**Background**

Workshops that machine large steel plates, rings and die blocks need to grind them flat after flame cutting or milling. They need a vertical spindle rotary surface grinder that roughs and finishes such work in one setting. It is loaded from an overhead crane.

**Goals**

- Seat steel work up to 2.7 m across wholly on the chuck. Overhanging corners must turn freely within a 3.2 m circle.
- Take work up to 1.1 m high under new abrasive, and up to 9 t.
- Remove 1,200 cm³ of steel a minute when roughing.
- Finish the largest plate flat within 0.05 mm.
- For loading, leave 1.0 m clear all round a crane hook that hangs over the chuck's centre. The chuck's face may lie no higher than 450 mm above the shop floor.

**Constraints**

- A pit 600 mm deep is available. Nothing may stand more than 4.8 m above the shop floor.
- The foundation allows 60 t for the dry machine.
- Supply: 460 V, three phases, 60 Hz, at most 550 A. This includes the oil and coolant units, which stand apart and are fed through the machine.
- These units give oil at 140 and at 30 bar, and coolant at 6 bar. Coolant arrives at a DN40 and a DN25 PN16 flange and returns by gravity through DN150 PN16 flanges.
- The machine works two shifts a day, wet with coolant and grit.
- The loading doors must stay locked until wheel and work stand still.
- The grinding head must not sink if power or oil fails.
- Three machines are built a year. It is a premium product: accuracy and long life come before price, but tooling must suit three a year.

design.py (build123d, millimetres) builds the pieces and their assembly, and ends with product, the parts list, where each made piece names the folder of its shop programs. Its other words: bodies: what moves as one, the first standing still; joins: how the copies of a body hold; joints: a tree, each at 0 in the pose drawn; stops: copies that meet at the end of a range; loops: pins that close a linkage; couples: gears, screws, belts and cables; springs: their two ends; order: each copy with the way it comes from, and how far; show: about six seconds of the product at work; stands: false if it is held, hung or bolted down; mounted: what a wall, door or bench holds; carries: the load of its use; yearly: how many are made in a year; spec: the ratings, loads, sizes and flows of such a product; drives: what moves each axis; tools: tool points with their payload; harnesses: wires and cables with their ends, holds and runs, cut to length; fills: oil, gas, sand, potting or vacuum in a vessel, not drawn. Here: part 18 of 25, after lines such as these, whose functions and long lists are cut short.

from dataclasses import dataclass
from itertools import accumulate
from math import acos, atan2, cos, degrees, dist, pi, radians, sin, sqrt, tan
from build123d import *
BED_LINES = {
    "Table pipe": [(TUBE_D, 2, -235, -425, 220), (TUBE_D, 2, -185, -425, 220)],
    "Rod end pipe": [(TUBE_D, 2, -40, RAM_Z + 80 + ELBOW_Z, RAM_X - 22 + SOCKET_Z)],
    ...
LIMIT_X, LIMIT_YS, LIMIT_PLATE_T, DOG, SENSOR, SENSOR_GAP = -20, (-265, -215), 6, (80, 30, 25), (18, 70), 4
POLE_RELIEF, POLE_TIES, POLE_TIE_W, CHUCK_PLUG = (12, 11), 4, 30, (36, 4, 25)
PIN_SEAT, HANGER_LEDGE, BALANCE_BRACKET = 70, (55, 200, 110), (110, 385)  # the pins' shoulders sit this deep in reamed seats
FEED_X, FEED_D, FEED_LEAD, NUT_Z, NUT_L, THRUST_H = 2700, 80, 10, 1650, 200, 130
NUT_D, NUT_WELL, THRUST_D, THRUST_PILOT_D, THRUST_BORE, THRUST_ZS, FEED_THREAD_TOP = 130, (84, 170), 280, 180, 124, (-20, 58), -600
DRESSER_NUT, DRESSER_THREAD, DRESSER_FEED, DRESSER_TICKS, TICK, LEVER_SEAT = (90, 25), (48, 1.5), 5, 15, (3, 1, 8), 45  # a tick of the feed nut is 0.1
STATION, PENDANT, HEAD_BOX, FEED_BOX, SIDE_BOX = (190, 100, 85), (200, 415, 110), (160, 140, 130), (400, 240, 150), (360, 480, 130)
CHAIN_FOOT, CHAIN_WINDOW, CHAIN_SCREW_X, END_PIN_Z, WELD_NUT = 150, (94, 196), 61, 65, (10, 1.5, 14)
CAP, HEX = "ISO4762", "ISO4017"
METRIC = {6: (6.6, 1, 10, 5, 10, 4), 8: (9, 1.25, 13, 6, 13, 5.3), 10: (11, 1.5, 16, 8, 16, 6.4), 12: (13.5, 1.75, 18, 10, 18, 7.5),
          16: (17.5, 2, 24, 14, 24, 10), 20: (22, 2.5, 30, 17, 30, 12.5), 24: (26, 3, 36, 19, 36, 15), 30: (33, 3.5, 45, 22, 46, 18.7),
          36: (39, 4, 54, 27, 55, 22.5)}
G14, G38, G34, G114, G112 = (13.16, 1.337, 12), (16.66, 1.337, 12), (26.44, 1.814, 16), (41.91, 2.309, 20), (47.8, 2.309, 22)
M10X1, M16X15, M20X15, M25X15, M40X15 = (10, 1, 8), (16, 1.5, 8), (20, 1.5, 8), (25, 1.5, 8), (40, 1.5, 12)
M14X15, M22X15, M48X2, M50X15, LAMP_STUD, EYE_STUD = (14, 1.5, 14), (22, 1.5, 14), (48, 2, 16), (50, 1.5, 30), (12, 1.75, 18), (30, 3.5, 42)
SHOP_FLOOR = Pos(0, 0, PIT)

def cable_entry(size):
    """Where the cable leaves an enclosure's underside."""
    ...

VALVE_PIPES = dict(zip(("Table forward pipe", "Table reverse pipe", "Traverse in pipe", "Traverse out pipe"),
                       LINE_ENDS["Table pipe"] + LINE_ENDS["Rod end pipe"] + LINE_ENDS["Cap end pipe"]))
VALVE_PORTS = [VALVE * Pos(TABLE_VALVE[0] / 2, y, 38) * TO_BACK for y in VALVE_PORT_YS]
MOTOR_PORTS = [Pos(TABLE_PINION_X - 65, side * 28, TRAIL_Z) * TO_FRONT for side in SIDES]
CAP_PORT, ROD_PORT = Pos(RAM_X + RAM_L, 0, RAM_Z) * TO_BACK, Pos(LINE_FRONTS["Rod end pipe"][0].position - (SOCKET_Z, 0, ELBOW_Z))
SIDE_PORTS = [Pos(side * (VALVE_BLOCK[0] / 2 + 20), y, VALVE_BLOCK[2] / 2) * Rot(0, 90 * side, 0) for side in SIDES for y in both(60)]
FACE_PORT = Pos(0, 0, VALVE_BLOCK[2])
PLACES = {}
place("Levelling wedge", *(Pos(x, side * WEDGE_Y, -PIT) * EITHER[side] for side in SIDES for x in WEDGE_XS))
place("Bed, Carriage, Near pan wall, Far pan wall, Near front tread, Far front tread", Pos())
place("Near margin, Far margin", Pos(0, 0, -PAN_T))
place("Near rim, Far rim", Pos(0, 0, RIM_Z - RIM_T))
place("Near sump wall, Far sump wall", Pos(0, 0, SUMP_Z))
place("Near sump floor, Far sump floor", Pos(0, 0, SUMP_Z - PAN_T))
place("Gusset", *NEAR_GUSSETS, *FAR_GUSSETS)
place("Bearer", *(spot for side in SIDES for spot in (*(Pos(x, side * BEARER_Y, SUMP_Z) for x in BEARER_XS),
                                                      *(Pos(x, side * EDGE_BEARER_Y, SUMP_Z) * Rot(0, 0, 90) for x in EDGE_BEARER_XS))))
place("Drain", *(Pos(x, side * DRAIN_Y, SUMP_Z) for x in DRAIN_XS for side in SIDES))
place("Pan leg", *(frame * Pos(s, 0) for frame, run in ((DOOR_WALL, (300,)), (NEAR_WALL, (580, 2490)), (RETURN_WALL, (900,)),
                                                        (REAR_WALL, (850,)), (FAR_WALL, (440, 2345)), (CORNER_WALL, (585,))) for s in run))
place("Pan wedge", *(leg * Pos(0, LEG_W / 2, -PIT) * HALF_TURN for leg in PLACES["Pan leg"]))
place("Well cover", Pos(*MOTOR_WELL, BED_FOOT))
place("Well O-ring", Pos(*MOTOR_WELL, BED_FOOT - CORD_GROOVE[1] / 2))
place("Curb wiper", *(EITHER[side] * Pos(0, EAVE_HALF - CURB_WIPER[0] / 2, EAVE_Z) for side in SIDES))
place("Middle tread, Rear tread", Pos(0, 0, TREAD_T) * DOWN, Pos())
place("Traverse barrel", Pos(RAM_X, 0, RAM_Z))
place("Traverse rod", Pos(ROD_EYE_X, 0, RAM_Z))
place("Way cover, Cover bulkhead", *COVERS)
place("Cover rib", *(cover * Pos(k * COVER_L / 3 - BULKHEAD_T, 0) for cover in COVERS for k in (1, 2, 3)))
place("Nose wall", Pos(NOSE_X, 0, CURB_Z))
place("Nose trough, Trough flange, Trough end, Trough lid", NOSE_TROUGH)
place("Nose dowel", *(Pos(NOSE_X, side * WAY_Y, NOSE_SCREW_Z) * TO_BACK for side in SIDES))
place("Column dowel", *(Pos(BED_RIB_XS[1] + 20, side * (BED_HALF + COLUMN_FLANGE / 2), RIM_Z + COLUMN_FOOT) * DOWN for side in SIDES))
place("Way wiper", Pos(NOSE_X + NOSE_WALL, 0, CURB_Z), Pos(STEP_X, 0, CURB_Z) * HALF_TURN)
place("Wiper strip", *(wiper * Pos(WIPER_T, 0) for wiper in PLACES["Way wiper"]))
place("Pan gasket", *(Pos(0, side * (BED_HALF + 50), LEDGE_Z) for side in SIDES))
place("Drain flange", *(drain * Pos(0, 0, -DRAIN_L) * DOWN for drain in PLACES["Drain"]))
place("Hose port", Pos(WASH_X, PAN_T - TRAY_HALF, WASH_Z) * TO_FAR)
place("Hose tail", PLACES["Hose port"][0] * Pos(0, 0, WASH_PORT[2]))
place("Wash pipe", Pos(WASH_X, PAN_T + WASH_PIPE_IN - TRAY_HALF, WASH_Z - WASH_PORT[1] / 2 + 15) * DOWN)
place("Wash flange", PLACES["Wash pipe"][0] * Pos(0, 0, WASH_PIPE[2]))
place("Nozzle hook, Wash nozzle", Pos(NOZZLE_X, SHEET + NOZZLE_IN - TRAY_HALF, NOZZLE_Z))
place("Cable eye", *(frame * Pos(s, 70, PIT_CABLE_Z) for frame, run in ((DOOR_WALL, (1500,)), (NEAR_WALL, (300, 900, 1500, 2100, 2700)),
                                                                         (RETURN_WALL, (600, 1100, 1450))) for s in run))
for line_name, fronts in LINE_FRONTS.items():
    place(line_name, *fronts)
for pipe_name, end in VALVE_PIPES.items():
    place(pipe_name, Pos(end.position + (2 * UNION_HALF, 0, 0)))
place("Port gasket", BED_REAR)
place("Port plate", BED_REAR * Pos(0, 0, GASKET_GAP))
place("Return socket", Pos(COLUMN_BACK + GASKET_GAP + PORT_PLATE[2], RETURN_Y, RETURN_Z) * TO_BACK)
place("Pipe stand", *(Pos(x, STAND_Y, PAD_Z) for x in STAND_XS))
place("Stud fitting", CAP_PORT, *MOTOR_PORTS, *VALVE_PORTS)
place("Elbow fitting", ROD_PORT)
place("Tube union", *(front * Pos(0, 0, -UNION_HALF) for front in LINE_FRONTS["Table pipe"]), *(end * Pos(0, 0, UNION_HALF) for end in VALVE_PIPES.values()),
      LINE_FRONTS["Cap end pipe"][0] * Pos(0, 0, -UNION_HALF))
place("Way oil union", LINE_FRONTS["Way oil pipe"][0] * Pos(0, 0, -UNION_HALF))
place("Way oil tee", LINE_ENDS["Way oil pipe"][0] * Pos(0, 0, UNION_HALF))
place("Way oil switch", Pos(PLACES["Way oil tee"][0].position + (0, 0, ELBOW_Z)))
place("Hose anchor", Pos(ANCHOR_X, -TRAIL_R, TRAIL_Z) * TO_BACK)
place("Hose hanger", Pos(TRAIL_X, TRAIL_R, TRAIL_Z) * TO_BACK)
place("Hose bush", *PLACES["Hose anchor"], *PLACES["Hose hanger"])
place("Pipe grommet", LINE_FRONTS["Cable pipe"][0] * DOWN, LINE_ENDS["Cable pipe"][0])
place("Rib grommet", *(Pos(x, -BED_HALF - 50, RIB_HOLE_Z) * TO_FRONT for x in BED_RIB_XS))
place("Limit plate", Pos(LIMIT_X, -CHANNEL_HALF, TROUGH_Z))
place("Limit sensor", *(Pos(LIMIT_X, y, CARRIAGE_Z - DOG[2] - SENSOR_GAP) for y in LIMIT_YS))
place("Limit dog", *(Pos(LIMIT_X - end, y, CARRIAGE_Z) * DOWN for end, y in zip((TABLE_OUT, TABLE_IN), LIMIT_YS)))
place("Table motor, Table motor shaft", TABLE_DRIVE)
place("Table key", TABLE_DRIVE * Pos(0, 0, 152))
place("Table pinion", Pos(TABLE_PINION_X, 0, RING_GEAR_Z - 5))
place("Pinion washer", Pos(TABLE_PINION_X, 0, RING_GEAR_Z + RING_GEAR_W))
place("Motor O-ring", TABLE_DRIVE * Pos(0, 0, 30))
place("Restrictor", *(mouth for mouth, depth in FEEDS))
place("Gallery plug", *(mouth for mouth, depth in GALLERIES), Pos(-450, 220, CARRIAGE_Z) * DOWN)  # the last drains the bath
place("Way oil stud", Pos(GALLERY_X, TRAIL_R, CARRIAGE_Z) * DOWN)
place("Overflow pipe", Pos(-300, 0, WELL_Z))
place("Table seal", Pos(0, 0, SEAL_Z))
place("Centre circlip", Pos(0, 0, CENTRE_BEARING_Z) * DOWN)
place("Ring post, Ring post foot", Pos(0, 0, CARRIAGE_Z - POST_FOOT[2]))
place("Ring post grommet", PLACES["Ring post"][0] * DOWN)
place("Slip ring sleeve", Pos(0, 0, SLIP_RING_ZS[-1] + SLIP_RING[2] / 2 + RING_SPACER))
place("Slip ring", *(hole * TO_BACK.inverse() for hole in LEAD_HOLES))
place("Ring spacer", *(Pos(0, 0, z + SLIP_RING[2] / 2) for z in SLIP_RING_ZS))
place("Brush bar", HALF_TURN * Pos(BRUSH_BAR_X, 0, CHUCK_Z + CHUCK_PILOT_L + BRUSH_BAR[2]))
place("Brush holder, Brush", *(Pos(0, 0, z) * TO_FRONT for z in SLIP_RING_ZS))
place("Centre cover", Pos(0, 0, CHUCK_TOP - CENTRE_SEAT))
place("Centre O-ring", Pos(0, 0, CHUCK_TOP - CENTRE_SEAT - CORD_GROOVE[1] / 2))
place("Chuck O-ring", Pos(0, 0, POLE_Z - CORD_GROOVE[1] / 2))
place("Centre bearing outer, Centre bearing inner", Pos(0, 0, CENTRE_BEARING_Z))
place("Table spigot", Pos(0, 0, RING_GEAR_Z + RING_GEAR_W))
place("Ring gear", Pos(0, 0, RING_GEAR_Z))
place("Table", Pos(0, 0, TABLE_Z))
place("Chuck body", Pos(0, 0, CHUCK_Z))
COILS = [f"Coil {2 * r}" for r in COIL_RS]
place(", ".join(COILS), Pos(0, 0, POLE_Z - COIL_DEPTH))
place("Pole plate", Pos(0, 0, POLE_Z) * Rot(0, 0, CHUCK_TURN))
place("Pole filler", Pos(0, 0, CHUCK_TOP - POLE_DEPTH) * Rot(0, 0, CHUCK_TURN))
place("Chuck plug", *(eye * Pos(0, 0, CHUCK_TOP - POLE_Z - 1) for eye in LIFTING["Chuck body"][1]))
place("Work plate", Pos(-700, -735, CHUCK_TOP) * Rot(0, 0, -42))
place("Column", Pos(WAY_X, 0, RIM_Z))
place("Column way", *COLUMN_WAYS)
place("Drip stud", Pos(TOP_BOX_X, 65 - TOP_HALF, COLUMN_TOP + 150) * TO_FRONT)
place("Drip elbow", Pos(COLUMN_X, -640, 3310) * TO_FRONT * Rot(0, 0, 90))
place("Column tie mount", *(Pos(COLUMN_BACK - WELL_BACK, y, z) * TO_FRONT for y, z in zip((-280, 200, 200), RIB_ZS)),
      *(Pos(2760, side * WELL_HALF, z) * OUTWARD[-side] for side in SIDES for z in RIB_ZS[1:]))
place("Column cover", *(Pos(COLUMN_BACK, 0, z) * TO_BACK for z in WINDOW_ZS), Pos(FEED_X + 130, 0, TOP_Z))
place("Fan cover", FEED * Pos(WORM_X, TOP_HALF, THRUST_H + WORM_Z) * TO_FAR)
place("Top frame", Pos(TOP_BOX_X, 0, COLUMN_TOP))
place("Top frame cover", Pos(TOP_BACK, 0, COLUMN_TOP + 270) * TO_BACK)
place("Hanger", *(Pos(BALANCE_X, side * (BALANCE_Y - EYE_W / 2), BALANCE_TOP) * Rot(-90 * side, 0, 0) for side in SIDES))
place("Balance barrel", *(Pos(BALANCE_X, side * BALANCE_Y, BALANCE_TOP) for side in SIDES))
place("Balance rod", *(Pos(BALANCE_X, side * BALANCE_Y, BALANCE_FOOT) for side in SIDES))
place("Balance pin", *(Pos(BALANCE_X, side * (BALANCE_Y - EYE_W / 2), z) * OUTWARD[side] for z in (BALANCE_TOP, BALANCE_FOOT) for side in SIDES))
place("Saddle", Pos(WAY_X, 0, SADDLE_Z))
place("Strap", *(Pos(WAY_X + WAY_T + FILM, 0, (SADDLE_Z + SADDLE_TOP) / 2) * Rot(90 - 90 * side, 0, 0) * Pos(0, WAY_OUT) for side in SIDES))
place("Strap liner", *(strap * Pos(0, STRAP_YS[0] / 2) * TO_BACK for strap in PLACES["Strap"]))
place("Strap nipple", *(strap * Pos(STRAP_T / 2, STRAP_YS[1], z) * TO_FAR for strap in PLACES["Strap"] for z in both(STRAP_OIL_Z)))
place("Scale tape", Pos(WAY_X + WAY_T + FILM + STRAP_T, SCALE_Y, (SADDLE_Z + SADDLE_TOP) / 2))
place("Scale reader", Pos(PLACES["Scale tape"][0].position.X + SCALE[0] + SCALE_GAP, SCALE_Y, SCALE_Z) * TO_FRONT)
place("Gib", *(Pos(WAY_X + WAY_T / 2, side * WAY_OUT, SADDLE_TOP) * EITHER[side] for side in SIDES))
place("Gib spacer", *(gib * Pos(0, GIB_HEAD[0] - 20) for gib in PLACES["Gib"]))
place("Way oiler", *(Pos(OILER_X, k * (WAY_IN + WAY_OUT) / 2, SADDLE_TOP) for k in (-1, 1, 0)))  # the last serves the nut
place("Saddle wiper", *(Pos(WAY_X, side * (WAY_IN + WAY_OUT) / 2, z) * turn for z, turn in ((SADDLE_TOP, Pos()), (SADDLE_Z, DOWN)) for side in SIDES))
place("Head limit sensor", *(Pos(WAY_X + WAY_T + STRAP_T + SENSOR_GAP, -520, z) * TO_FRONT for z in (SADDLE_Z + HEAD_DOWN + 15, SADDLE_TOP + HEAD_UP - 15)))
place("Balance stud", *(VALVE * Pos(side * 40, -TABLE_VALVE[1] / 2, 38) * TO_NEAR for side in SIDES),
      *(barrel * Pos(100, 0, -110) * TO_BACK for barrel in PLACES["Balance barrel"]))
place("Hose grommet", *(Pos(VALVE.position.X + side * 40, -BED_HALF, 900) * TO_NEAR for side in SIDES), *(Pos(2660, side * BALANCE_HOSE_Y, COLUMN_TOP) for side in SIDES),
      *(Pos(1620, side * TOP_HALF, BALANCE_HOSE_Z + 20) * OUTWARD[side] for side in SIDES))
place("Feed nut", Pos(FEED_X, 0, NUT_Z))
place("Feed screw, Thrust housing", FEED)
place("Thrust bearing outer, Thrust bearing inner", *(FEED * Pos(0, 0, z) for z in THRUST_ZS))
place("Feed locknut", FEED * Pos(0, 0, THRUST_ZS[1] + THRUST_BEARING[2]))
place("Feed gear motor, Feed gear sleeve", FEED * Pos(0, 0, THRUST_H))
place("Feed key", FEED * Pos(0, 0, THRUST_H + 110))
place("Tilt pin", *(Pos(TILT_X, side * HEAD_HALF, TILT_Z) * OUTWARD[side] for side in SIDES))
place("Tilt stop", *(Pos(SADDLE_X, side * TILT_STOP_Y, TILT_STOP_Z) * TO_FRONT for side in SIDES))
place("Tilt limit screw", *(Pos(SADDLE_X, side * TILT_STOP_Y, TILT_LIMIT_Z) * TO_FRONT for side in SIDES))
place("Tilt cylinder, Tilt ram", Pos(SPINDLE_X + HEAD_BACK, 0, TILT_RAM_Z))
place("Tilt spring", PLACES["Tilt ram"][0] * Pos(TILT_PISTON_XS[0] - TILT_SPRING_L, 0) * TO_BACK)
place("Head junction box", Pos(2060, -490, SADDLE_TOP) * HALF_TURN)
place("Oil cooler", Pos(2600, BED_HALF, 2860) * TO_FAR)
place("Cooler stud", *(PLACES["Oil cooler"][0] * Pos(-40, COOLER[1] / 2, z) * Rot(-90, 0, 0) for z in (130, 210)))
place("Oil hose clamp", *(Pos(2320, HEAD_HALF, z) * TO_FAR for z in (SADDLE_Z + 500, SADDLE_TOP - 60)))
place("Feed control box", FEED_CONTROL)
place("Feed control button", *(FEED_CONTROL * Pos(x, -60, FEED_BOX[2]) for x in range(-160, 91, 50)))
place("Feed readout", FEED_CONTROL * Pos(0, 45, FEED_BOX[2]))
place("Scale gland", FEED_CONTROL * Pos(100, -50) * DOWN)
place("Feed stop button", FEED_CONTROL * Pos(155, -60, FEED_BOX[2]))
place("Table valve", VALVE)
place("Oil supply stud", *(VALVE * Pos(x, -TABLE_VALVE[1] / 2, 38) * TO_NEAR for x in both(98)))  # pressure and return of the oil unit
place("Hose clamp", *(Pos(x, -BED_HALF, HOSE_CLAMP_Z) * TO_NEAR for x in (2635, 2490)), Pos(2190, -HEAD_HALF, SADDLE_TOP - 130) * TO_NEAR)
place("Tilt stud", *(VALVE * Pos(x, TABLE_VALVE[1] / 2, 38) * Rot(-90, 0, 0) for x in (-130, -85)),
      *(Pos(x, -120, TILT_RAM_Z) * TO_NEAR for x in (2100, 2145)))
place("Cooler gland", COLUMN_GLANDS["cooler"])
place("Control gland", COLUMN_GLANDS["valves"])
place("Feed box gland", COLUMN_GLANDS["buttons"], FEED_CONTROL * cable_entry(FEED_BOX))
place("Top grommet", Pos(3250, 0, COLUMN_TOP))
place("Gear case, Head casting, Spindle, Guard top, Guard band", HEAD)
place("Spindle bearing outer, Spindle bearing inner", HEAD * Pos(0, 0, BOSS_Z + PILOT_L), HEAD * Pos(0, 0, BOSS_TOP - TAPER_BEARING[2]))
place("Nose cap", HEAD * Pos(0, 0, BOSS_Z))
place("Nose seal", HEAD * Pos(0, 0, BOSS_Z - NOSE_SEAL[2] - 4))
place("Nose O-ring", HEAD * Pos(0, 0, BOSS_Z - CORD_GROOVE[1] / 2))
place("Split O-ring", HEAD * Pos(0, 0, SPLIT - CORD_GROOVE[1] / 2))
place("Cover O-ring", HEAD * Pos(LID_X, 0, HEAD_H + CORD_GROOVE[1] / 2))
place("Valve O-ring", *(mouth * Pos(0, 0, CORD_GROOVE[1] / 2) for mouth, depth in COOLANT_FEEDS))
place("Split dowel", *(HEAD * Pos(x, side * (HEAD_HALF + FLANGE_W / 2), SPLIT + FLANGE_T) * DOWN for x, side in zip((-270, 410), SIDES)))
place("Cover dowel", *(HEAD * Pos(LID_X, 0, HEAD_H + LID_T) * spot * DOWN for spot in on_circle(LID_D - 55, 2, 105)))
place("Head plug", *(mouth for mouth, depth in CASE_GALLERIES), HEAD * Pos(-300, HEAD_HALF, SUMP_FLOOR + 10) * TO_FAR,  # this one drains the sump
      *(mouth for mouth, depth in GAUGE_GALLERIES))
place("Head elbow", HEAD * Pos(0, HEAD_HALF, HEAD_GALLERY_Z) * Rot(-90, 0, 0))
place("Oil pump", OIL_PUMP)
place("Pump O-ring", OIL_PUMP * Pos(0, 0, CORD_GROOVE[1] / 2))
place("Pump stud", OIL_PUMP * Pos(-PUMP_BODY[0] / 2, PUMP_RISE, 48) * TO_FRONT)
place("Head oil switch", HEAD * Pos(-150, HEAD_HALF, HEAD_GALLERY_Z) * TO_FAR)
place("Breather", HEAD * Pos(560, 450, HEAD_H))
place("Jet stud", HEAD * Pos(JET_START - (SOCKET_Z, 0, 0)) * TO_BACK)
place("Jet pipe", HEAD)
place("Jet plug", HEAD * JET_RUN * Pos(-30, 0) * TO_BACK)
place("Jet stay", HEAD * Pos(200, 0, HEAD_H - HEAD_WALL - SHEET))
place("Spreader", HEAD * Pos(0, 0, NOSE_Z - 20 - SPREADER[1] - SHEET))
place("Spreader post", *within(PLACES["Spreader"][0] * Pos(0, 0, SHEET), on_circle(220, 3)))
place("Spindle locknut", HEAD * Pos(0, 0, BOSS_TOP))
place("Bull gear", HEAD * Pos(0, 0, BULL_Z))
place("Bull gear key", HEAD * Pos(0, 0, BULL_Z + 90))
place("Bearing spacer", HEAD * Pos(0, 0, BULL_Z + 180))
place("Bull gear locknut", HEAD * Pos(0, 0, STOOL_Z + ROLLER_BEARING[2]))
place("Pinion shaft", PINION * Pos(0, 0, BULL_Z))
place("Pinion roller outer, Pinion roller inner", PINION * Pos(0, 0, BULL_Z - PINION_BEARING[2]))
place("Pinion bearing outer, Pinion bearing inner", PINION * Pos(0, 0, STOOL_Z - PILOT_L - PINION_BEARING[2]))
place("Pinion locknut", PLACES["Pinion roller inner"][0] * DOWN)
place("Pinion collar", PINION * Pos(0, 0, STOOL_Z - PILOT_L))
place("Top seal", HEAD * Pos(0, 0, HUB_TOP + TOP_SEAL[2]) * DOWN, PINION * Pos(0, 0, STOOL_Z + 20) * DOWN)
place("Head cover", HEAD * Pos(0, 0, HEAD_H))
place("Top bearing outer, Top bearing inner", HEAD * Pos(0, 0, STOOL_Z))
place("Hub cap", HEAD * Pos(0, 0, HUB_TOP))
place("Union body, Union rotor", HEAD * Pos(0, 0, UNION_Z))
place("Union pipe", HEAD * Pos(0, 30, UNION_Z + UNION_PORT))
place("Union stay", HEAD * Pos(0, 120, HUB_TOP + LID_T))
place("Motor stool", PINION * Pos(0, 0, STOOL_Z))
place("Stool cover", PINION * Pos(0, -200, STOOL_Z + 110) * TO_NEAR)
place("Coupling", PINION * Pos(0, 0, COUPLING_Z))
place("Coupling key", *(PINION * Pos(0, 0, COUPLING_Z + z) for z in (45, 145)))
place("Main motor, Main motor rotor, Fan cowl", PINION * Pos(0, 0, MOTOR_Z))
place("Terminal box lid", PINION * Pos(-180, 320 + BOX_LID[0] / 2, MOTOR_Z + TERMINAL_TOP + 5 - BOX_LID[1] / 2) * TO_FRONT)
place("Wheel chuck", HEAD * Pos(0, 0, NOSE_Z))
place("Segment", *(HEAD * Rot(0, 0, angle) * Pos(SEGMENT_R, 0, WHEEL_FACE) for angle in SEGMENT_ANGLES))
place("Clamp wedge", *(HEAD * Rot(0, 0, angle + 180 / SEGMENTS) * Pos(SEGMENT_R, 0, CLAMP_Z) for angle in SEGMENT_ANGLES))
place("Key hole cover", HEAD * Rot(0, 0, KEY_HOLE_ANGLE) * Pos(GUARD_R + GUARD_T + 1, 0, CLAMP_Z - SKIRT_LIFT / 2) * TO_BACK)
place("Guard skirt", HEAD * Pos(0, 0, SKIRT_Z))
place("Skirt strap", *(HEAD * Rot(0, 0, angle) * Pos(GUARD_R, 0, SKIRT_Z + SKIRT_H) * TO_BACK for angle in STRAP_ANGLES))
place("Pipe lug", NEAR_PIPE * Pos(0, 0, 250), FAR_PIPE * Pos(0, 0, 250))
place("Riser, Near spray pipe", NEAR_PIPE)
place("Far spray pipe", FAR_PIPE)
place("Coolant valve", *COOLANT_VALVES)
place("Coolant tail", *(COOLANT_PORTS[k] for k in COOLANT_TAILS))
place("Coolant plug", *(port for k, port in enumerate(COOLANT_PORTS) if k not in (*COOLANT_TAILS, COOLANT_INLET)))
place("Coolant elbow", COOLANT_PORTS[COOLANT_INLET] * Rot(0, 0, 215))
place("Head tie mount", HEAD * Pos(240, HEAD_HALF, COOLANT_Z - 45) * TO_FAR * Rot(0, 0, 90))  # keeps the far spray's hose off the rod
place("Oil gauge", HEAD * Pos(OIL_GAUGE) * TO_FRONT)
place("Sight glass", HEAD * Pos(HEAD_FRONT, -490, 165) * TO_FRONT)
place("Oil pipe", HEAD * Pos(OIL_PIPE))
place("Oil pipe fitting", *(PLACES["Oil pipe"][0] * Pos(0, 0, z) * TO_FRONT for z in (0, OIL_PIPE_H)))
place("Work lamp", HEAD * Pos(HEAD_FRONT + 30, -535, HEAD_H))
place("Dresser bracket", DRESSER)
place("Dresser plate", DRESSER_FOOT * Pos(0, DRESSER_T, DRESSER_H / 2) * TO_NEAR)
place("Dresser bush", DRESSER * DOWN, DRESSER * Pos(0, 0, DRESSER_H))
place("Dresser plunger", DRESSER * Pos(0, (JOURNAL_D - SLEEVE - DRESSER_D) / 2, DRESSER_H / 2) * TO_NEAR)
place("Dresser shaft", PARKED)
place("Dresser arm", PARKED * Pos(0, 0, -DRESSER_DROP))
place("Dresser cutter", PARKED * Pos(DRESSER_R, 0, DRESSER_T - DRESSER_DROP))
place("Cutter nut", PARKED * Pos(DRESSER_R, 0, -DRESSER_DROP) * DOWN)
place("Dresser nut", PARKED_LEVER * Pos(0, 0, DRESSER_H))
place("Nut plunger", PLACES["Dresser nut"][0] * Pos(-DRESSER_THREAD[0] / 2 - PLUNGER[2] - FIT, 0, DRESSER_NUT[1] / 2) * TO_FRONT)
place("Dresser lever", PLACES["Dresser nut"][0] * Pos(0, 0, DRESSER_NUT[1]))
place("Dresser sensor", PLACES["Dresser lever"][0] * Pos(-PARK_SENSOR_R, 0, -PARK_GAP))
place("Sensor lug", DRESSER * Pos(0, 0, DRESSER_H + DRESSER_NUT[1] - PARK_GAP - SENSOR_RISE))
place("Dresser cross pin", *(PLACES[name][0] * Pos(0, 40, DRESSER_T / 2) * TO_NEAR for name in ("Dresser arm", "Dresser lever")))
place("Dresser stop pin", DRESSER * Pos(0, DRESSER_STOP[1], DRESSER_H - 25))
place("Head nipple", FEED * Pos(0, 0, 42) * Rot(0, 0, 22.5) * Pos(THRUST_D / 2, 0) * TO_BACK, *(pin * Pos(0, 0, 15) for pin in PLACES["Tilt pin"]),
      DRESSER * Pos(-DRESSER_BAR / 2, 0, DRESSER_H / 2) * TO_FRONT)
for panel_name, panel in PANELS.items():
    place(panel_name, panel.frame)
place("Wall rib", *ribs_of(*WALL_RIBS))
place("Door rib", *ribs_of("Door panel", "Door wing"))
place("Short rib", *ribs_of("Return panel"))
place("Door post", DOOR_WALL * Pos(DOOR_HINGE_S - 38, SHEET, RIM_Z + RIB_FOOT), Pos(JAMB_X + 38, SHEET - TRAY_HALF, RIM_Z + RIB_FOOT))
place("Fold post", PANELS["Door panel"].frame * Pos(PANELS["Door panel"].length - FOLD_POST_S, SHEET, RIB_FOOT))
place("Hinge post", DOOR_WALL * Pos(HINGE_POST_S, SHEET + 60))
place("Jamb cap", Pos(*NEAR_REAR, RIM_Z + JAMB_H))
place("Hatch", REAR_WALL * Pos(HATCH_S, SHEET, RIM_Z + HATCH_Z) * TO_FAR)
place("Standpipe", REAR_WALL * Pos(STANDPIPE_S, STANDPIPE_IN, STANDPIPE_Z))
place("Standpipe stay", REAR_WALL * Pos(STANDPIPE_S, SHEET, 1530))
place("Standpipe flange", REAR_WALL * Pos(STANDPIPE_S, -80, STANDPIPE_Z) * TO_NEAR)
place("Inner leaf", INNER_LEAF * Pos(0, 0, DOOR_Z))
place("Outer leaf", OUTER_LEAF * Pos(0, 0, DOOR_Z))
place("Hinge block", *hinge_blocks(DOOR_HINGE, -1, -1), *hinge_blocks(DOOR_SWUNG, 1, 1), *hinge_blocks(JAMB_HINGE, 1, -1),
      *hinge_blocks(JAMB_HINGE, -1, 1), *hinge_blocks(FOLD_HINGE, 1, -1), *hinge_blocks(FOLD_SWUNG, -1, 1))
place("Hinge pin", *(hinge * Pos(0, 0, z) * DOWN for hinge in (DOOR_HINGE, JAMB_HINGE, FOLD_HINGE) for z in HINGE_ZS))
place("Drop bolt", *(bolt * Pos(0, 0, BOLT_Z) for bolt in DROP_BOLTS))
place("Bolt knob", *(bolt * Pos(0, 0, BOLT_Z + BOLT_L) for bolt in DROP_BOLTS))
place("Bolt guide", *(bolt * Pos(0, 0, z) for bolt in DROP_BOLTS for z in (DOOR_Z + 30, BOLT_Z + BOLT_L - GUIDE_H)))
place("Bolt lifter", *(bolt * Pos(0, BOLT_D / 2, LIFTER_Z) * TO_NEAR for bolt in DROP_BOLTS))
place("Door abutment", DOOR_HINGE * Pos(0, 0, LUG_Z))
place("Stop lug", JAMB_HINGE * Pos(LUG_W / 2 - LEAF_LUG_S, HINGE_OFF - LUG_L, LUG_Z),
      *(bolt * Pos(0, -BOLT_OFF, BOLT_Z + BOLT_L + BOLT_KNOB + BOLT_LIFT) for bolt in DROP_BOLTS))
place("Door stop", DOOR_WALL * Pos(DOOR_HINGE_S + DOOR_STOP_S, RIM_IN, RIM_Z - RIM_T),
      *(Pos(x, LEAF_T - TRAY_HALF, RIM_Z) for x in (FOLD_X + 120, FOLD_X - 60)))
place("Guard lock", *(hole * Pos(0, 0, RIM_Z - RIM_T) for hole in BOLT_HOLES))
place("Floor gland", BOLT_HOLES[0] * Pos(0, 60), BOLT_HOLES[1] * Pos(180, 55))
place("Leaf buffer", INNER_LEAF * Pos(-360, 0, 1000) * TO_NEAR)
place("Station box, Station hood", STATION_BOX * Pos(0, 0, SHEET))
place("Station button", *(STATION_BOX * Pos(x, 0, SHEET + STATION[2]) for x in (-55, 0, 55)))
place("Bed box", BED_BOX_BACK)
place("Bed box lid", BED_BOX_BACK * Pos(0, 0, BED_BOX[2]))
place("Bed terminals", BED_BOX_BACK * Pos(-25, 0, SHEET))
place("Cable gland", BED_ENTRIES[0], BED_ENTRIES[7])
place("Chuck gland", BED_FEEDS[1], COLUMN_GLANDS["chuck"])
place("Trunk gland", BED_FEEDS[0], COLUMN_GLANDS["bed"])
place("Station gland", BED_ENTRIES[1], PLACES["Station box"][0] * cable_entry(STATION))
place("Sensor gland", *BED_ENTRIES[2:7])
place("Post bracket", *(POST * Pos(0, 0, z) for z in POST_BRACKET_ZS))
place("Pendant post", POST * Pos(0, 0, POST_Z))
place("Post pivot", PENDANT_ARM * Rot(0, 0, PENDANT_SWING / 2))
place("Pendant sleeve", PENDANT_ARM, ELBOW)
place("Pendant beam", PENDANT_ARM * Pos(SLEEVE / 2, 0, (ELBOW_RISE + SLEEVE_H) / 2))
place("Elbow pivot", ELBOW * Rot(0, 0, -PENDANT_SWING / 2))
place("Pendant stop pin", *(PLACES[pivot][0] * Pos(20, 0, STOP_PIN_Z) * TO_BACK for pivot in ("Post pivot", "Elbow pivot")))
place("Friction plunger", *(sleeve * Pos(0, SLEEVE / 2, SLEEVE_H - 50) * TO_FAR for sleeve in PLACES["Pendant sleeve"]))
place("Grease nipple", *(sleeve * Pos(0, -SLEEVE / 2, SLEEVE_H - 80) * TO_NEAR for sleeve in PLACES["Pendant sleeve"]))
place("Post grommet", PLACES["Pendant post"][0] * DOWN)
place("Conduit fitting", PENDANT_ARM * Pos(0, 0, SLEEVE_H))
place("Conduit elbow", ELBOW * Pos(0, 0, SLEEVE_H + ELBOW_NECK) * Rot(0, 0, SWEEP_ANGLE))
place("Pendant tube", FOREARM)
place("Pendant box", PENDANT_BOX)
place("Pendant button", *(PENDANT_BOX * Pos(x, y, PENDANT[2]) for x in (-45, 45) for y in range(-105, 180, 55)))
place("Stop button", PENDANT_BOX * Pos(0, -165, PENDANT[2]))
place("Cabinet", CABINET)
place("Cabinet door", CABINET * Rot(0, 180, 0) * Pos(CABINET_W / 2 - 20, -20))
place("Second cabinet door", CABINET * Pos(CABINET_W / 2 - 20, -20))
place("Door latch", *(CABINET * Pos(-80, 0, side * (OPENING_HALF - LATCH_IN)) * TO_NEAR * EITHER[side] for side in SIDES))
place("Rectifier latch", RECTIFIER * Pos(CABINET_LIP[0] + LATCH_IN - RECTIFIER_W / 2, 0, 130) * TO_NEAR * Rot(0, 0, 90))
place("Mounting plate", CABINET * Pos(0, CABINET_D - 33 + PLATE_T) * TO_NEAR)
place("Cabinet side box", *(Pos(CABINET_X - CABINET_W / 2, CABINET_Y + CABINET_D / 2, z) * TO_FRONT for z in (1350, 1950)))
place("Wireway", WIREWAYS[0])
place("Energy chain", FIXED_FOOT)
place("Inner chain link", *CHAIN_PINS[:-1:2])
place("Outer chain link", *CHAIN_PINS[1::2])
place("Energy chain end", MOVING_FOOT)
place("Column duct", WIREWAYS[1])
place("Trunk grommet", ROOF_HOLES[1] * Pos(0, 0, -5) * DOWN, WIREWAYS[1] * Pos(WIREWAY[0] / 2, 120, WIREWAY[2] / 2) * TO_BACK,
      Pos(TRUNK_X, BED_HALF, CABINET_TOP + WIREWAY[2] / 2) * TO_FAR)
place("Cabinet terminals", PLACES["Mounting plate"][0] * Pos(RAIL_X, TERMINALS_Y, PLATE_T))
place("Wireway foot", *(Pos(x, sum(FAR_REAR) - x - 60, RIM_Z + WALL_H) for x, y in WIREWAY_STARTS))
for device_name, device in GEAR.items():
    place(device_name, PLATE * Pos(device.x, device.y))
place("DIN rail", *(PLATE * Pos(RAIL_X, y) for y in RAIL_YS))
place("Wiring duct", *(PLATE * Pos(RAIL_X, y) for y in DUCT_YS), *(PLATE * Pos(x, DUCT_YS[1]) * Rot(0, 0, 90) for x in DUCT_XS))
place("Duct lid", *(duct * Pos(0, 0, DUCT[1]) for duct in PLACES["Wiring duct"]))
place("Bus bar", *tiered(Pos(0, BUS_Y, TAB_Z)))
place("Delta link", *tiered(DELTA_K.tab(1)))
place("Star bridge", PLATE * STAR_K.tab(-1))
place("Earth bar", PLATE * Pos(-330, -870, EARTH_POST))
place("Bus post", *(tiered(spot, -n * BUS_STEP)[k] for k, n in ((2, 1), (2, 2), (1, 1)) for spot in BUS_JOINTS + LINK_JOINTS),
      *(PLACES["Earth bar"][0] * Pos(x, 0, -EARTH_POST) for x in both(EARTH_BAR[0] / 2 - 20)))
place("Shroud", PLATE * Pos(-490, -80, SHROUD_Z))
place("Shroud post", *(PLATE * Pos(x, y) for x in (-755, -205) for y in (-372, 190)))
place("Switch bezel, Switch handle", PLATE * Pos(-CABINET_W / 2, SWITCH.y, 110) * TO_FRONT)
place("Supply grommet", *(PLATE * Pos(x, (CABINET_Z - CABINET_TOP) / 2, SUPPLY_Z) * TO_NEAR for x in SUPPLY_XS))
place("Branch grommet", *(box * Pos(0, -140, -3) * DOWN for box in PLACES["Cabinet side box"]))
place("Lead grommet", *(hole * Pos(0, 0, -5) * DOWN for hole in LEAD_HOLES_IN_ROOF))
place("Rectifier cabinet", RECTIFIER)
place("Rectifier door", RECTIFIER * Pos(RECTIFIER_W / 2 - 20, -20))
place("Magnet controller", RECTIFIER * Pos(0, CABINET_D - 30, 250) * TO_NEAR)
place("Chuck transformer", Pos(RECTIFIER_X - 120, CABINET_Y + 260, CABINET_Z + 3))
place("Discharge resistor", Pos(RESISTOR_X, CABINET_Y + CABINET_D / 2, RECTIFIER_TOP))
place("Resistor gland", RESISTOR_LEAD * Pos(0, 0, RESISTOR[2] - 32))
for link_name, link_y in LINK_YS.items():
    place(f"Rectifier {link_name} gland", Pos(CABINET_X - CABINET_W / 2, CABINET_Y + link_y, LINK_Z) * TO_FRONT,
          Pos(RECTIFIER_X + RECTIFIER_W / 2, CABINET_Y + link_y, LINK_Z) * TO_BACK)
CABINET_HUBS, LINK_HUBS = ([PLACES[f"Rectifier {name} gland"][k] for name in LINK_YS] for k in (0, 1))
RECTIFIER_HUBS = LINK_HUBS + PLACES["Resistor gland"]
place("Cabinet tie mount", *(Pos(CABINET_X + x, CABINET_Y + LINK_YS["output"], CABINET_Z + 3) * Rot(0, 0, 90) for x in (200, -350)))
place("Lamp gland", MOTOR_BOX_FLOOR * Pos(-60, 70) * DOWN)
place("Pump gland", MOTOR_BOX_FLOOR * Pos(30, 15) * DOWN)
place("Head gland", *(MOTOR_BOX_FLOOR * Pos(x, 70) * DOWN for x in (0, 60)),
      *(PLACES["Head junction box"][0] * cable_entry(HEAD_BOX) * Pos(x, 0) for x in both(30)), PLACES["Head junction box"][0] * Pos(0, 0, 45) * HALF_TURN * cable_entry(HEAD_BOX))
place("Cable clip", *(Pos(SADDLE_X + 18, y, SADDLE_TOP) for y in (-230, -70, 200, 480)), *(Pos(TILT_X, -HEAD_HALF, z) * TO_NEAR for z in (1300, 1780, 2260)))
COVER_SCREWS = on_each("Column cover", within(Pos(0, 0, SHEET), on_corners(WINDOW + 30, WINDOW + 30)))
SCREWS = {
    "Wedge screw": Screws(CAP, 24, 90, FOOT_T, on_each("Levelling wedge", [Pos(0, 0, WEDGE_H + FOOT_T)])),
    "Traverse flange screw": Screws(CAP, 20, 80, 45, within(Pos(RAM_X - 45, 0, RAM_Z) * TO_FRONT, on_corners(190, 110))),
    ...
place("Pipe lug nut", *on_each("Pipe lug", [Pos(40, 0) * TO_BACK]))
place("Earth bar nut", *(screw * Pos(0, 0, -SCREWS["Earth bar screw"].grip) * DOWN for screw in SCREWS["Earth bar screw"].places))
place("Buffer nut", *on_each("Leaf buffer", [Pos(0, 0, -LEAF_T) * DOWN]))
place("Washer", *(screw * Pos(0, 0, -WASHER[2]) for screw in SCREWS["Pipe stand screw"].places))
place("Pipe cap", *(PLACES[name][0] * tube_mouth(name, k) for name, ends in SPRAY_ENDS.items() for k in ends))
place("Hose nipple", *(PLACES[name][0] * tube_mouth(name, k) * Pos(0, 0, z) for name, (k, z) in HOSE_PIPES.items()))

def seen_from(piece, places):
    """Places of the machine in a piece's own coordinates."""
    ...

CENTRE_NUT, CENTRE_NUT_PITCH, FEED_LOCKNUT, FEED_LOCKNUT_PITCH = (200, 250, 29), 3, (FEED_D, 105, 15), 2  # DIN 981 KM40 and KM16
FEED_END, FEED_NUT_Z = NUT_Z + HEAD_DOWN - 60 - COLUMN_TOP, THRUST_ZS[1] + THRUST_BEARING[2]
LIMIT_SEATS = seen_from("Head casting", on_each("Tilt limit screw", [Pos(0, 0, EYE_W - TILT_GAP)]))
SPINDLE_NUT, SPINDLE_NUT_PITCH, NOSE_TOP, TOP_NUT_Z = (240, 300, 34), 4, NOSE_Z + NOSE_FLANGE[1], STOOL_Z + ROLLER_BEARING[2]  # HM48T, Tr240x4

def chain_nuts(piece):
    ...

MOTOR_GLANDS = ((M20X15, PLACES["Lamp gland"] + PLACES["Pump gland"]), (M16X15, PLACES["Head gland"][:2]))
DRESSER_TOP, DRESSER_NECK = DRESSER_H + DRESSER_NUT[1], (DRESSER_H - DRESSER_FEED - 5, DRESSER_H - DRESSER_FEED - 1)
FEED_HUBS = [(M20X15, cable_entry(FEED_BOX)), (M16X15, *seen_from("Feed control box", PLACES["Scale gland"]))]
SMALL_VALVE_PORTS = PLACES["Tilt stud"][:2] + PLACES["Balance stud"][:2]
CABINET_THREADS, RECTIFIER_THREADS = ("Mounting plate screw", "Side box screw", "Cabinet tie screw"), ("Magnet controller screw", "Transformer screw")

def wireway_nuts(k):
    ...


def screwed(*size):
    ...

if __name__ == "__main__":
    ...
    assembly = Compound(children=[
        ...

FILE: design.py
        *screwed(CAP, 16, 40),  # Cap screw M16x40
        *screwed(CAP, 16, 55),  # Cap screw M16x55
        *screwed(CAP, 16, 100),  # Cap screw M16x100
        *screwed(CAP, 20, 50),  # Cap screw M20x50
        *screwed(CAP, 20, 80),  # Cap screw M20x80
        *screwed(CAP, 20, 110),  # Cap screw M20x110
        *screwed(CAP, 20, 140),  # Cap screw M20x140
        *screwed(CAP, 24, 90),  # Cap screw M24x90
        *screwed(CAP, 24, 180),  # Cap screw M24x180
        *screwed(CAP, 30, 110),  # Cap screw M30x110
        *screwed(CAP, 30, 140),  # Cap screw M30x140
        *screwed(CAP, 36, 130),  # Cap screw M36x130
    ])


# ---------------------------------------------------------------- Product

RED, ORANGE, OLIVE, GREY, DARK, WHITE = "#b5291f paint", "#dc4520 paint", "#6f6b58 paint", "#85796b paint", "#33353d paint", "#e4e2de paint"
IRON, MILD, C45, ALLOY, BRONZE, NBR = "cast iron GJL-300", "mild steel S235", "steel C45", "alloy steel 42CrMo4", "bronze CuSn12", "rubber NBR"
UP, BELOW, FRONT, BACK, NEAR, FAR = [0, 0, 1], [0, 0, -1], [-1, 0, 0], [1, 0, 0], [0, -1, 0], [0, 1, 0]


def at(frame, x=0, y=0, z=0):
    """A point of a frame, from the pit's floor."""
    return list((SHOP_FLOOR * frame * Pos(x, y, z)).position)


def way(frame, x=0, y=0, z=0):
    return [round(v, 9) for v in (frame * Pos(x, y, z)).position - frame.position]


def places_of(name):
    return PLACES[name] if name in PLACES else SCREWS[name].places


# Pieces that serve in several sets, in the order of the assembly
SETS = {
    **{screws.name: [name for name, other in SCREWS.items() if other.size == screws.size] for screws in SCREWS.values()},
    "Contactor": ["Delta contactor", "Star contactor"], "Branch breaker": ["Supply breaker", "Feed breaker", "Magnet breaker"],
    "Motor starter": ["Cooler starter", "Pump starter"],
    "Sensor gland": ["Sensor gland", "Head gland", "Floor gland", "Scale gland"],
    "Cable gland": ["Cable gland", "Lamp gland", "Rectifier supply gland", "Resistor gland", "Feed box gland"],
    "Chuck gland": ["Chuck gland", "Rectifier output gland"], "Station gland": ["Station gland", "Rectifier control gland", "Cooler gland", "Pump gland"],
    "Pipe grommet": ["Pipe grommet", "Branch grommet"],
    "Stud fitting": ["Stud fitting", "Oil supply stud", "Drip stud", "Cooler stud", "Pump stud"], "Small stud fitting": ["Balance stud", "Tilt stud"],
    "Elbow fitting": ["Elbow fitting", "Drip elbow", "Head elbow"], "Gallery plug": ["Gallery plug", "Head plug"],
    "Levelling wedge": ["Levelling wedge", "Pan wedge"], "Nose O-ring": ["Nose O-ring", "Well O-ring"], "Valve O-ring": ["Valve O-ring", "Pump O-ring"],
    "Shaft seal": ["Table seal", "Top seal"], "Nose dowel": ["Nose dowel", "Split dowel"], "Cross pin": ["Dresser cross pin", "Bolt lifter"],
    "Friction plunger": ["Friction plunger", "Dresser plunger", "Nut plunger"], "Grease nipple": ["Grease nipple", "Head nipple", "Strap nipple"],
    "Limit sensor": ["Limit sensor", "Dresser sensor"], "Way oil switch": ["Way oil switch", "Head oil switch"],
    "Tie mount": ["Column tie mount", "Cabinet tie mount", "Head tie mount"], "Nut": ["Pipe lug nut", "Earth bar nut", "Buffer nut"],
}
PIECE_OF = {name: piece for piece, names in SETS.items() for name in names}


def copy_of(name, k=1):
    piece = PIECE_OF.get(name, name)
    sets = SETS.get(piece, [name])
    return f"{piece}-{k + sum(len(places_of(other)) for other in sets[:sets.index(name)])}"


def copies(names, *numbers):
    """The numbered copies of each piece or set named, or all of them."""
    return [copy_of(name, k) for name in names.split(", ") for k in numbers or range(1, len(places_of(name)) + 1)]


def made(names, material, finish, **more):
    return {name: {"folder": name.lower().replace(" ", "_"), "material": material, "finish": finish, **more} for name in names.split(", ")}


def bought(names, what, finish="steel", kg=None, **more):
    return {name: {"bought": what, "finish": finish, "material": "steel", **({"grams": 1000 * kg} if kg else {}), **more} for name in names.split(", ")}


def thread(d, pitch, start, end, frame=Pos(), male=False):
    return {"male": male, "d": d, "pitch": pitch, "from": list((frame * Pos(0, 0, start)).position), "to": list((frame * Pos(0, 0, end)).position)}


def threads_for(piece, name, count=None):
    """The tapped holes of a bought piece for a set of screws."""
    screws = SCREWS[name]
    return [thread(screws.d, METRIC[screws.d][1], -screws.grip, -screws.length, hole) for hole in seen_from(piece, screws.places[:count])]


def stud(size):
    return [thread(*size[:2], 0, -size[2], male=True)]


def tapped(size, places):
    return [thread(*size[:2], 0, -size[2], place) for place in places]


def joined(how, copy, others):
    return [[other, copy, how] for other in others]


def paired(how, name, other):
    return [[a, b, how] for a, b in zip(copies(name), copies(other))]


def put(names, side=UP, travel=300):
    return {"put": copies(names) if isinstance(names, str) else names, "from": side, "travel": travel}


def each(name, travel, *numbers, side=(0, 0, 1)):
    """Copies that come in along their own axes; those that come the same way share a step."""
    steps = {}
    for k in numbers or range(1, len(places_of(name)) + 1):
        steps.setdefault(tuple(way(places_of(name)[k - 1], *side)), []).append(copy_of(name, k))
    return [put(names, list(axis), travel) for axis, names in steps.items()]


def drive(name, *numbers):
    return each(name, SCREWS[name].length + 2, *numbers)


def steer(names, *moves):
    """Copies that come in by several moves, counted from their place outward."""
    return {"put": copies(names) if isinstance(names, str) else names, "path": [list(move) for move in moves]}


def group(name, first, steps):
    return {"group": name, "steps": [{"put": copies(first) if isinstance(first, str) else first}, *steps]}


def unit(name, first, steps, side=UP, travel=300):
    """A group that is built aside and then fitted."""
    return [group(name, first, steps), put(["@" + name], side, travel)]


def joint(name, kind, on, moves, point, axis, span=None, **more):
    return {"name": name, "type": kind, "on": on, "moves": moves, "at": point, "axis": axis, **({"range": list(span)} if span else {}), **more}


def stop(name, value, copy, other):
    return {"joint": name, "at": value, "between": [copy, other]}


TILT_UNIT = "hydraulic block cylinder 125/60 x 10, 70 bar, pulled in by disc springs of 47 kN, with position switch 24 V"
CABINET_UNIT = "two-door control enclosure IP54 1800 x 2130 x 450, with two key latches and door switch, on floor stands with anchors"
RECTIFIER_UNIT = "ventilated enclosure 900 x 1460 x 450, with key latch, on floor stands with anchors"
PIECES = {
    **made("Bed, Nose wall, Column, Top frame, Saddle, Gear case, Head casting, Motor stool", IRON, RED),
    **made("Head cover, Hub cap", IRON, "#7c4034 paint"),
    **made("Carriage, Table", IRON, DARK),
    **made("Well cover, Fan cover, Hinge post, Fold post, Sensor lug", MILD, RED),
    **made("Near pan wall, Column cover, Top frame cover, Hinge panel, Jamb panel, Return panel, Apron panel, Door panel, Door wing, Short rib, "
           "Door post, Jamb cap, Inner leaf, Hinge block, Bolt guide, Stop lug, Post bracket, Pendant post, Post pivot, Pendant sleeve, Pendant beam, "
           "Elbow pivot, Pendant tube, Dresser plate, Dresser bracket, Dresser lever, Union stay, Union pipe", MILD, RED),
    **made("Door rib", MILD, RED, folder="rib"),
    **made("Wall rib", MILD, OLIVE, folder="rib"),
    **made("Far pan wall, Rear panel, Far panel, Corner panel, Nose panel, Hatch, Standpipe, Standpipe stay, Wireway foot", MILD, OLIVE),
    **made("Near margin, Far margin, Near sump wall, Far sump wall, Near sump floor, Far sump floor, Gusset, Bearer, Drain, Door stop, Hose port, Cable eye, "
           "Way cover, Cover bulkhead, Cover rib, Nose trough, Trough flange, Trough end, Trough lid, Stool cover, Dresser arm, Pan leg", MILD, DARK),
    **made("Near rim, Far rim, Outer leaf, Guard top, Guard band, Guard skirt, Skirt strap, Pipe lug, Riser, Near spray pipe, Far spray pipe, "
           "Pipe cap, Oil pipe, Key hole cover", MILD, GREY),
    **made("Jet pipe, Jet stay", MILD, "steel"),
    **made("Near front tread, Far front tread, Middle tread, Rear tread, Station hood", MILD, "zinc steel"),
    **made("Mounting plate", MILD, "white paint"),
    **made("Chuck body", MILD, DARK),
    **made("Pole plate", MILD, "steel"),
    **made("Pole filler", "cast epoxy", "#8a6d3b plastic"),
    **made(", ".join(COILS), "copper winding", "copper"),
    **made("Ring gear, Table pinion, Spindle, Bull gear, Pinion shaft, Tilt pin, Tilt stop", ALLOY, "steel"),
    **made("Table spigot, Pinion washer, Column way, Strap, Thrust housing, Nose cap, Clamp wedge, Hinge pin, Gib spacer, Bearing spacer, Pinion collar", C45, "steel"),
    **made("Drop bolt, Bolt knob, Door abutment, Nozzle hook, Port plate", MILD, RED),
    **made("Wash pipe", MILD, DARK),
    **made(", ".join(BED_LINES), MILD, "blackened steel"),
    **made(", ".join(VALVE_PIPES), MILD, RED),
    **made("Wiper strip, Hose anchor, Hose hanger, Limit plate, Limit dog, Spreader, Spreader post", MILD, "zinc steel"),
    **made("Way wiper, Pan gasket, Port gasket", NBR, "black rubber"),
    **made("Pipe stand", "PA6 cast", "#d9d2b8 plastic"),
    **made("Slip ring sleeve, Ring spacer, Brush bar", "phenolic laminate", "#7a4a24 plastic"),
    **made("Slip ring", BRONZE, "bronze"),
    **made("Ring post, Ring post foot", MILD, DARK), **made("Centre cover", MILD, "steel"),
    **made("Hanger", C45, RED),
    **made("Feed screw", C45, "steel", threads=[thread(FEED_D, FEED_LEAD, FEED_END, FEED_THREAD_TOP, male=True),
                                                thread(FEED_D, FEED_LOCKNUT_PITCH, FEED_NUT_Z, THRUST_H - 5, male=True)]),
    **made("Feed nut", BRONZE, "bronze", threads=[thread(FEED_D, FEED_LEAD, -30, NUT_WELL[1])]),
    **made("Gib", BRONZE, "bronze"),
    **made("Strap liner", "phosphor bronze", "bronze"),
    **made("Dresser shaft", C45, "steel", threads=[thread(*DRESSER_THREAD, DRESSER_NECK[1], DRESSER_TOP, male=True)]),
    **made("Dresser nut", BRONZE, "bronze", threads=[thread(*DRESSER_THREAD, 0, DRESSER_NUT[1])]),
    **made("Wheel chuck", "cast steel", "blackened steel"),
    **bought("Levelling wedge", "bolt-on levelling wedge 250 x 150, 100 kN, with its floor anchor", DARK, 15, threads=threads_for("Levelling wedge", "Wedge screw", 1)),
    **bought("Traverse barrel", "hydraulic cylinder 100/56 x 1240, head flange, 70 bar", DARK, 65, threads=tapped(G34, seen_from("Traverse barrel", (CAP_PORT, ROD_PORT)))),
    **bought("Traverse rod", "hydraulic cylinder 100/56 x 1240, head flange, 70 bar", "chrome", 35, threads=threads_for("Traverse rod", "Rod end screw")),
    **bought("Table motor", "hydraulic motor with planetary gearbox, 2500 Nm, 40 rpm", DARK, 75, threads=tapped(G34, seen_from("Table motor", MOTOR_PORTS))),
    **bought("Table motor shaft", "hydraulic motor with planetary gearbox, 2500 Nm, 40 rpm", kg=14, threads=threads_for("Table motor shaft", "Pinion screw")),
    **bought("Balance barrel", "hydraulic tie-rod cylinder 100/40 x 1300, eye mounts, holding valve, 70 bar", ORANGE, 85,
             threads=tapped(G14, seen_from("Balance barrel", PLACES["Balance stud"][2:3]))),
    **bought("Balance rod", "hydraulic tie-rod cylinder 100/40 x 1300, eye mounts, holding valve, 70 bar", "chrome", 18),
    **bought("Balance pin", "shoulder screw 40 x 120, M30, class 12.9", threads=[thread(*EYE_STUD[:2], -PIN_SEAT, -PIN_SEAT - EYE_STUD[2], male=True)]),
    **bought("Tilt limit screw", "shoulder screw 40 x 50, M30", threads=stud(EYE_STUD)),
    **bought("Tilt cylinder", TILT_UNIT, RED, 50, threads=tapped(G14, seen_from("Tilt cylinder", PLACES["Tilt stud"][2:]))),
    **bought("Tilt ram", TILT_UNIT, "chrome", 8, threads=threads_for("Tilt ram", "Tilt ram screw")),
    **bought("Tilt spring", TILT_UNIT, "blackened steel", 4.5, material="spring steel"),
    **bought("Feed gear motor", "worm gear motor 30:1, 460 V 7.5 kW with brake, and 0.37 kW feed gear motor 300:1 with clutch", GREY, 170),
    **bought("Feed gear sleeve", "worm gear motor 30:1, 460 V 7.5 kW with brake, and 0.37 kW feed gear motor 300:1 with clutch", kg=6),
    **bought("Main motor", "vertical flange motor 460 V 224 kW, 1180 rpm, NEMA 449TD, shaft 95 to order", DARK, 1050,
             threads=threads_for("Main motor", "Motor screw") + threads_for("Main motor", "Terminal lid screw") + tapped(WELD_NUT, chain_nuts("Main motor"))
             + [one for size, glands in MOTOR_GLANDS for one in tapped(size, seen_from("Main motor", glands))]),
    **bought("Main motor rotor", "vertical flange motor 460 V 224 kW, 1180 rpm, NEMA 449TD, shaft 95 to order", kg=430),
    **bought("Fan cowl", "vertical flange motor 460 V 224 kW, 1180 rpm, NEMA 449TD, shaft 95 to order", ORANGE, 20),
    **bought("Terminal box lid", "gasketed lid 385 x 300", "#7c4034 paint", 8),
    **bought("Coupling", "gear coupling, bores 95, 7000 Nm", kg=26),
    **bought("Centre bearing outer, Centre bearing inner", "cylindrical roller bearing NU1040"),  # free along its axis; its outer ring goes into the carriage first
    **bought("Top bearing outer, Top bearing inner", "cylindrical roller bearing NU1040"),
    **bought("Spindle bearing outer, Spindle bearing inner", "taper roller bearing 32048"),
    **bought("Thrust bearing outer, Thrust bearing inner", "taper roller bearing 33216"),  # back to back, set by the locknut
    **bought("Pinion bearing outer, Pinion bearing inner", "deep groove ball bearing 6320 C4"),  # it locates the pinion; its play allows for both tight fits
    **bought("Pinion roller outer, Pinion roller inner", "cylindrical roller bearing NU320 C3"),  # the shaft grows through it
    **bought("Spindle locknut", "locknut HM48T with locking insert", threads=[thread(SPINDLE_NUT[0], SPINDLE_NUT_PITCH, 0, SPINDLE_NUT[2])]),
    **bought("Bull gear key", "parallel key DIN 6885 50 x 28 x 160"),
    **bought("Coupling key", "parallel key DIN 6885 25 x 14 x 80"),
    **bought("Table key", "parallel key DIN 6885 22 x 14 x 90"),
    **bought("Feed key", "parallel key DIN 6885 18 x 11 x 125"),
    **bought("Union body", "rotary union for coolant, M50x1.5 left hand", GREY),
    **bought("Union rotor", "rotary union for coolant, M50x1.5 left hand", threads=[stud(M50X15)[0] | {"hand": "left"}]),  # the clockwise wheel tightens it
    **bought("Segment", "grinding segment 286 x 57 x 150, aluminium oxide", "#4a4650 paint", 4.8, material="ceramic"),
    **bought("Dresser cutter", "star dresser head, M20", threads=[thread(20, 2.5, 0, -125, male=True)]),
    **bought("Oil gauge", "pressure gauge 100 mm, 6 bar, M14x1.5", WHITE, 0.6, threads=stud(M14X15)),
    **bought("Sight glass", "oil sight glass M48x2", "brass", 0.4, threads=stud(M48X2)),
    **bought("Oil pipe fitting", "cutting-ring tube fitting 16, M22x1.5", threads=stud(M22X15)),
    **bought("Work lamp", "machine lamp 24 V 70 W", GREY, 1.5, threads=stud(LAMP_STUD)),
    **bought("Leaf buffer", "rubber buffer 40 x 44, M10", "black rubber", 0.1, material="rubber", threads=[thread(10, 1.5, 0, -18, male=True)]),
    **bought("Coolant valve", "two-way coolant valve manifold, G1 1/4", "#7c4034 paint", 14, threads=tapped(G114, (*SIDE_PORTS, FACE_PORT))),
    **bought("Table valve", "hydraulic manifold with four NG10 solenoid valves and two block-and-dump valves 24 V, spool switches, a two-channel flow monitor "
             "in the table's line, and reducing, relief, check and flow control valves", ORANGE, 60,
             threads=tapped(G34, seen_from("Table valve", VALVE_PORTS + PLACES["Oil supply stud"])) + tapped(G14, seen_from("Table valve", SMALL_VALVE_PORTS))),
    **bought("Oil cooler", "oil cooler with fan and pressure filter, 460 V 0.55 kW", DARK, 45, threads=tapped(G34, seen_from("Oil cooler", PLACES["Cooler stud"]))),
    **bought("Oil pump", "gear pump unit 20 l/min with relief and check valves, 460 V 0.55 kW, IP66", DARK, 12, threads=tapped(G34, seen_from("Oil pump", PLACES["Pump stud"]))),
    **bought("Curb wiper", "way wiper 2000, NBR lip on a steel rail", "black rubber", material=NBR),
    **bought("Chuck plug", "socket set screw M36 x 25, flat point", threads=stud(CHUCK_PLUG)),
    **bought("Hose nipple", "weld-on hose nipple 40", GREY),
    **bought("Scale tape", "self-adhesive magnetic scale tape 10 x 1450 with its cover strip"),
    **bought("Scale reader", "magnetic scale read head M18x1, 24 V, 0.005 mm", kg=0.08, threads=stud((SENSOR[0], 1, SENSOR[1]))),
    **bought("Head junction box", "junction box 160 x 140 x 130", RED, 2.5, threads=tapped(M16X15, seen_from("Head junction box", PLACES["Head gland"][2:]))),
    **bought("Cabinet side box", "fused switch 460 V 60 A, socket with two pilot contacts", RED, 14),
    **bought("Station box", "three-button station", WHITE, 1.5, threads=tapped(M20X15, [cable_entry(STATION)])),
    **bought("Station button", "three-button station", "black plastic", 0.1),
    **bought("Feed control box", "station with readout 24 V, six buttons and an emergency stop", RED, 7,
             threads=[hub for size, mouth in FEED_HUBS for hub in tapped(size, [mouth])]),
    **bought("Feed readout", "station with readout 24 V, six buttons and an emergency stop", "black plastic", 0.6),

    **bought("Feed control button", "station with readout 24 V, six buttons and an emergency stop", "black plastic", 0.1),
    **bought("Feed stop button", "station with readout 24 V, six buttons and an emergency stop", "#d01818 plastic", 0.15),
    **bought("Pendant box", "pendant station with thirteen buttons", WHITE, 5),
    **bought("Pendant button", "pendant station with thirteen buttons", "chrome", 0.1),
    **bought("Stop button", "pendant station with thirteen buttons", "#d01818 plastic", 0.15),
    **bought("Cabinet", CABINET_UNIT, RED, 220,
             threads=[one for name in CABINET_THREADS for one in threads_for("Cabinet", name)]
             + tapped(M25X15, seen_from("Cabinet", PLACES["Switch bezel"])) + tapped(M20X15, seen_from("Cabinet", CABINET_HUBS))),
    **bought("Cabinet door, Second cabinet door", CABINET_UNIT, RED, 30),
    **bought("Rectifier cabinet", RECTIFIER_UNIT, RED, 120,
             threads=[one for name in RECTIFIER_THREADS for one in threads_for("Rectifier cabinet", name)]
             + tapped(M20X15, seen_from("Rectifier cabinet", RECTIFIER_HUBS))),
    **bought("Rectifier door", RECTIFIER_UNIT, RED, 20),
    **bought("Door latch", CABINET_UNIT, "chrome", 0.1), **bought("Rectifier latch", RECTIFIER_UNIT, "chrome", 0.1),
    **bought("Discharge resistor", "discharge resistor 600 V, 20 ohms, in a louvred housing", RED, 12, threads=threads_for("Discharge resistor", "Resistor screw")),
    **bought("Chuck transformer", "isolating transformer 460 V to 180 V, three phases, 7.5 kVA", DARK, 60),
    **bought("Magnet controller", "chuck controller 180 V to 230 V DC, 30 A, with fuses, demagnetiser and current relay", "grey paint", 24),
    **bought("Tie mount", "screw-on cable tie mount", "black plastic", material="PA6"),
    **bought("Wireway", "steel wireway 150 x 110 with pull box and seven conduit hubs", RED, 28, threads=tapped(WELD_NUT, wireway_nuts(0) + chain_nuts("Wireway"))),
    **bought("Energy chain, Inner chain link, Outer chain link, Energy chain end", "steel energy chain 260 wide, 14 links of 180, with end brackets", "blackened steel"),
    **bought("Column duct", "steel cable duct 150 x 110", RED, 21, threads=tapped(WELD_NUT, wireway_nuts(1))),
    **bought("Cabinet terminals", "row of 125 terminals on a DIN rail", "grey plastic", 1.4, material="PA6 V0"),
    **bought("Trunk grommet, Top grommet", "split rubber grommet 60", "black rubber", material=NBR),
    **bought("Trunk gland", "cable gland M25x1.5 for 13 to 18, IP68", "nickel", material="brass", threads=stud(M25X15)),
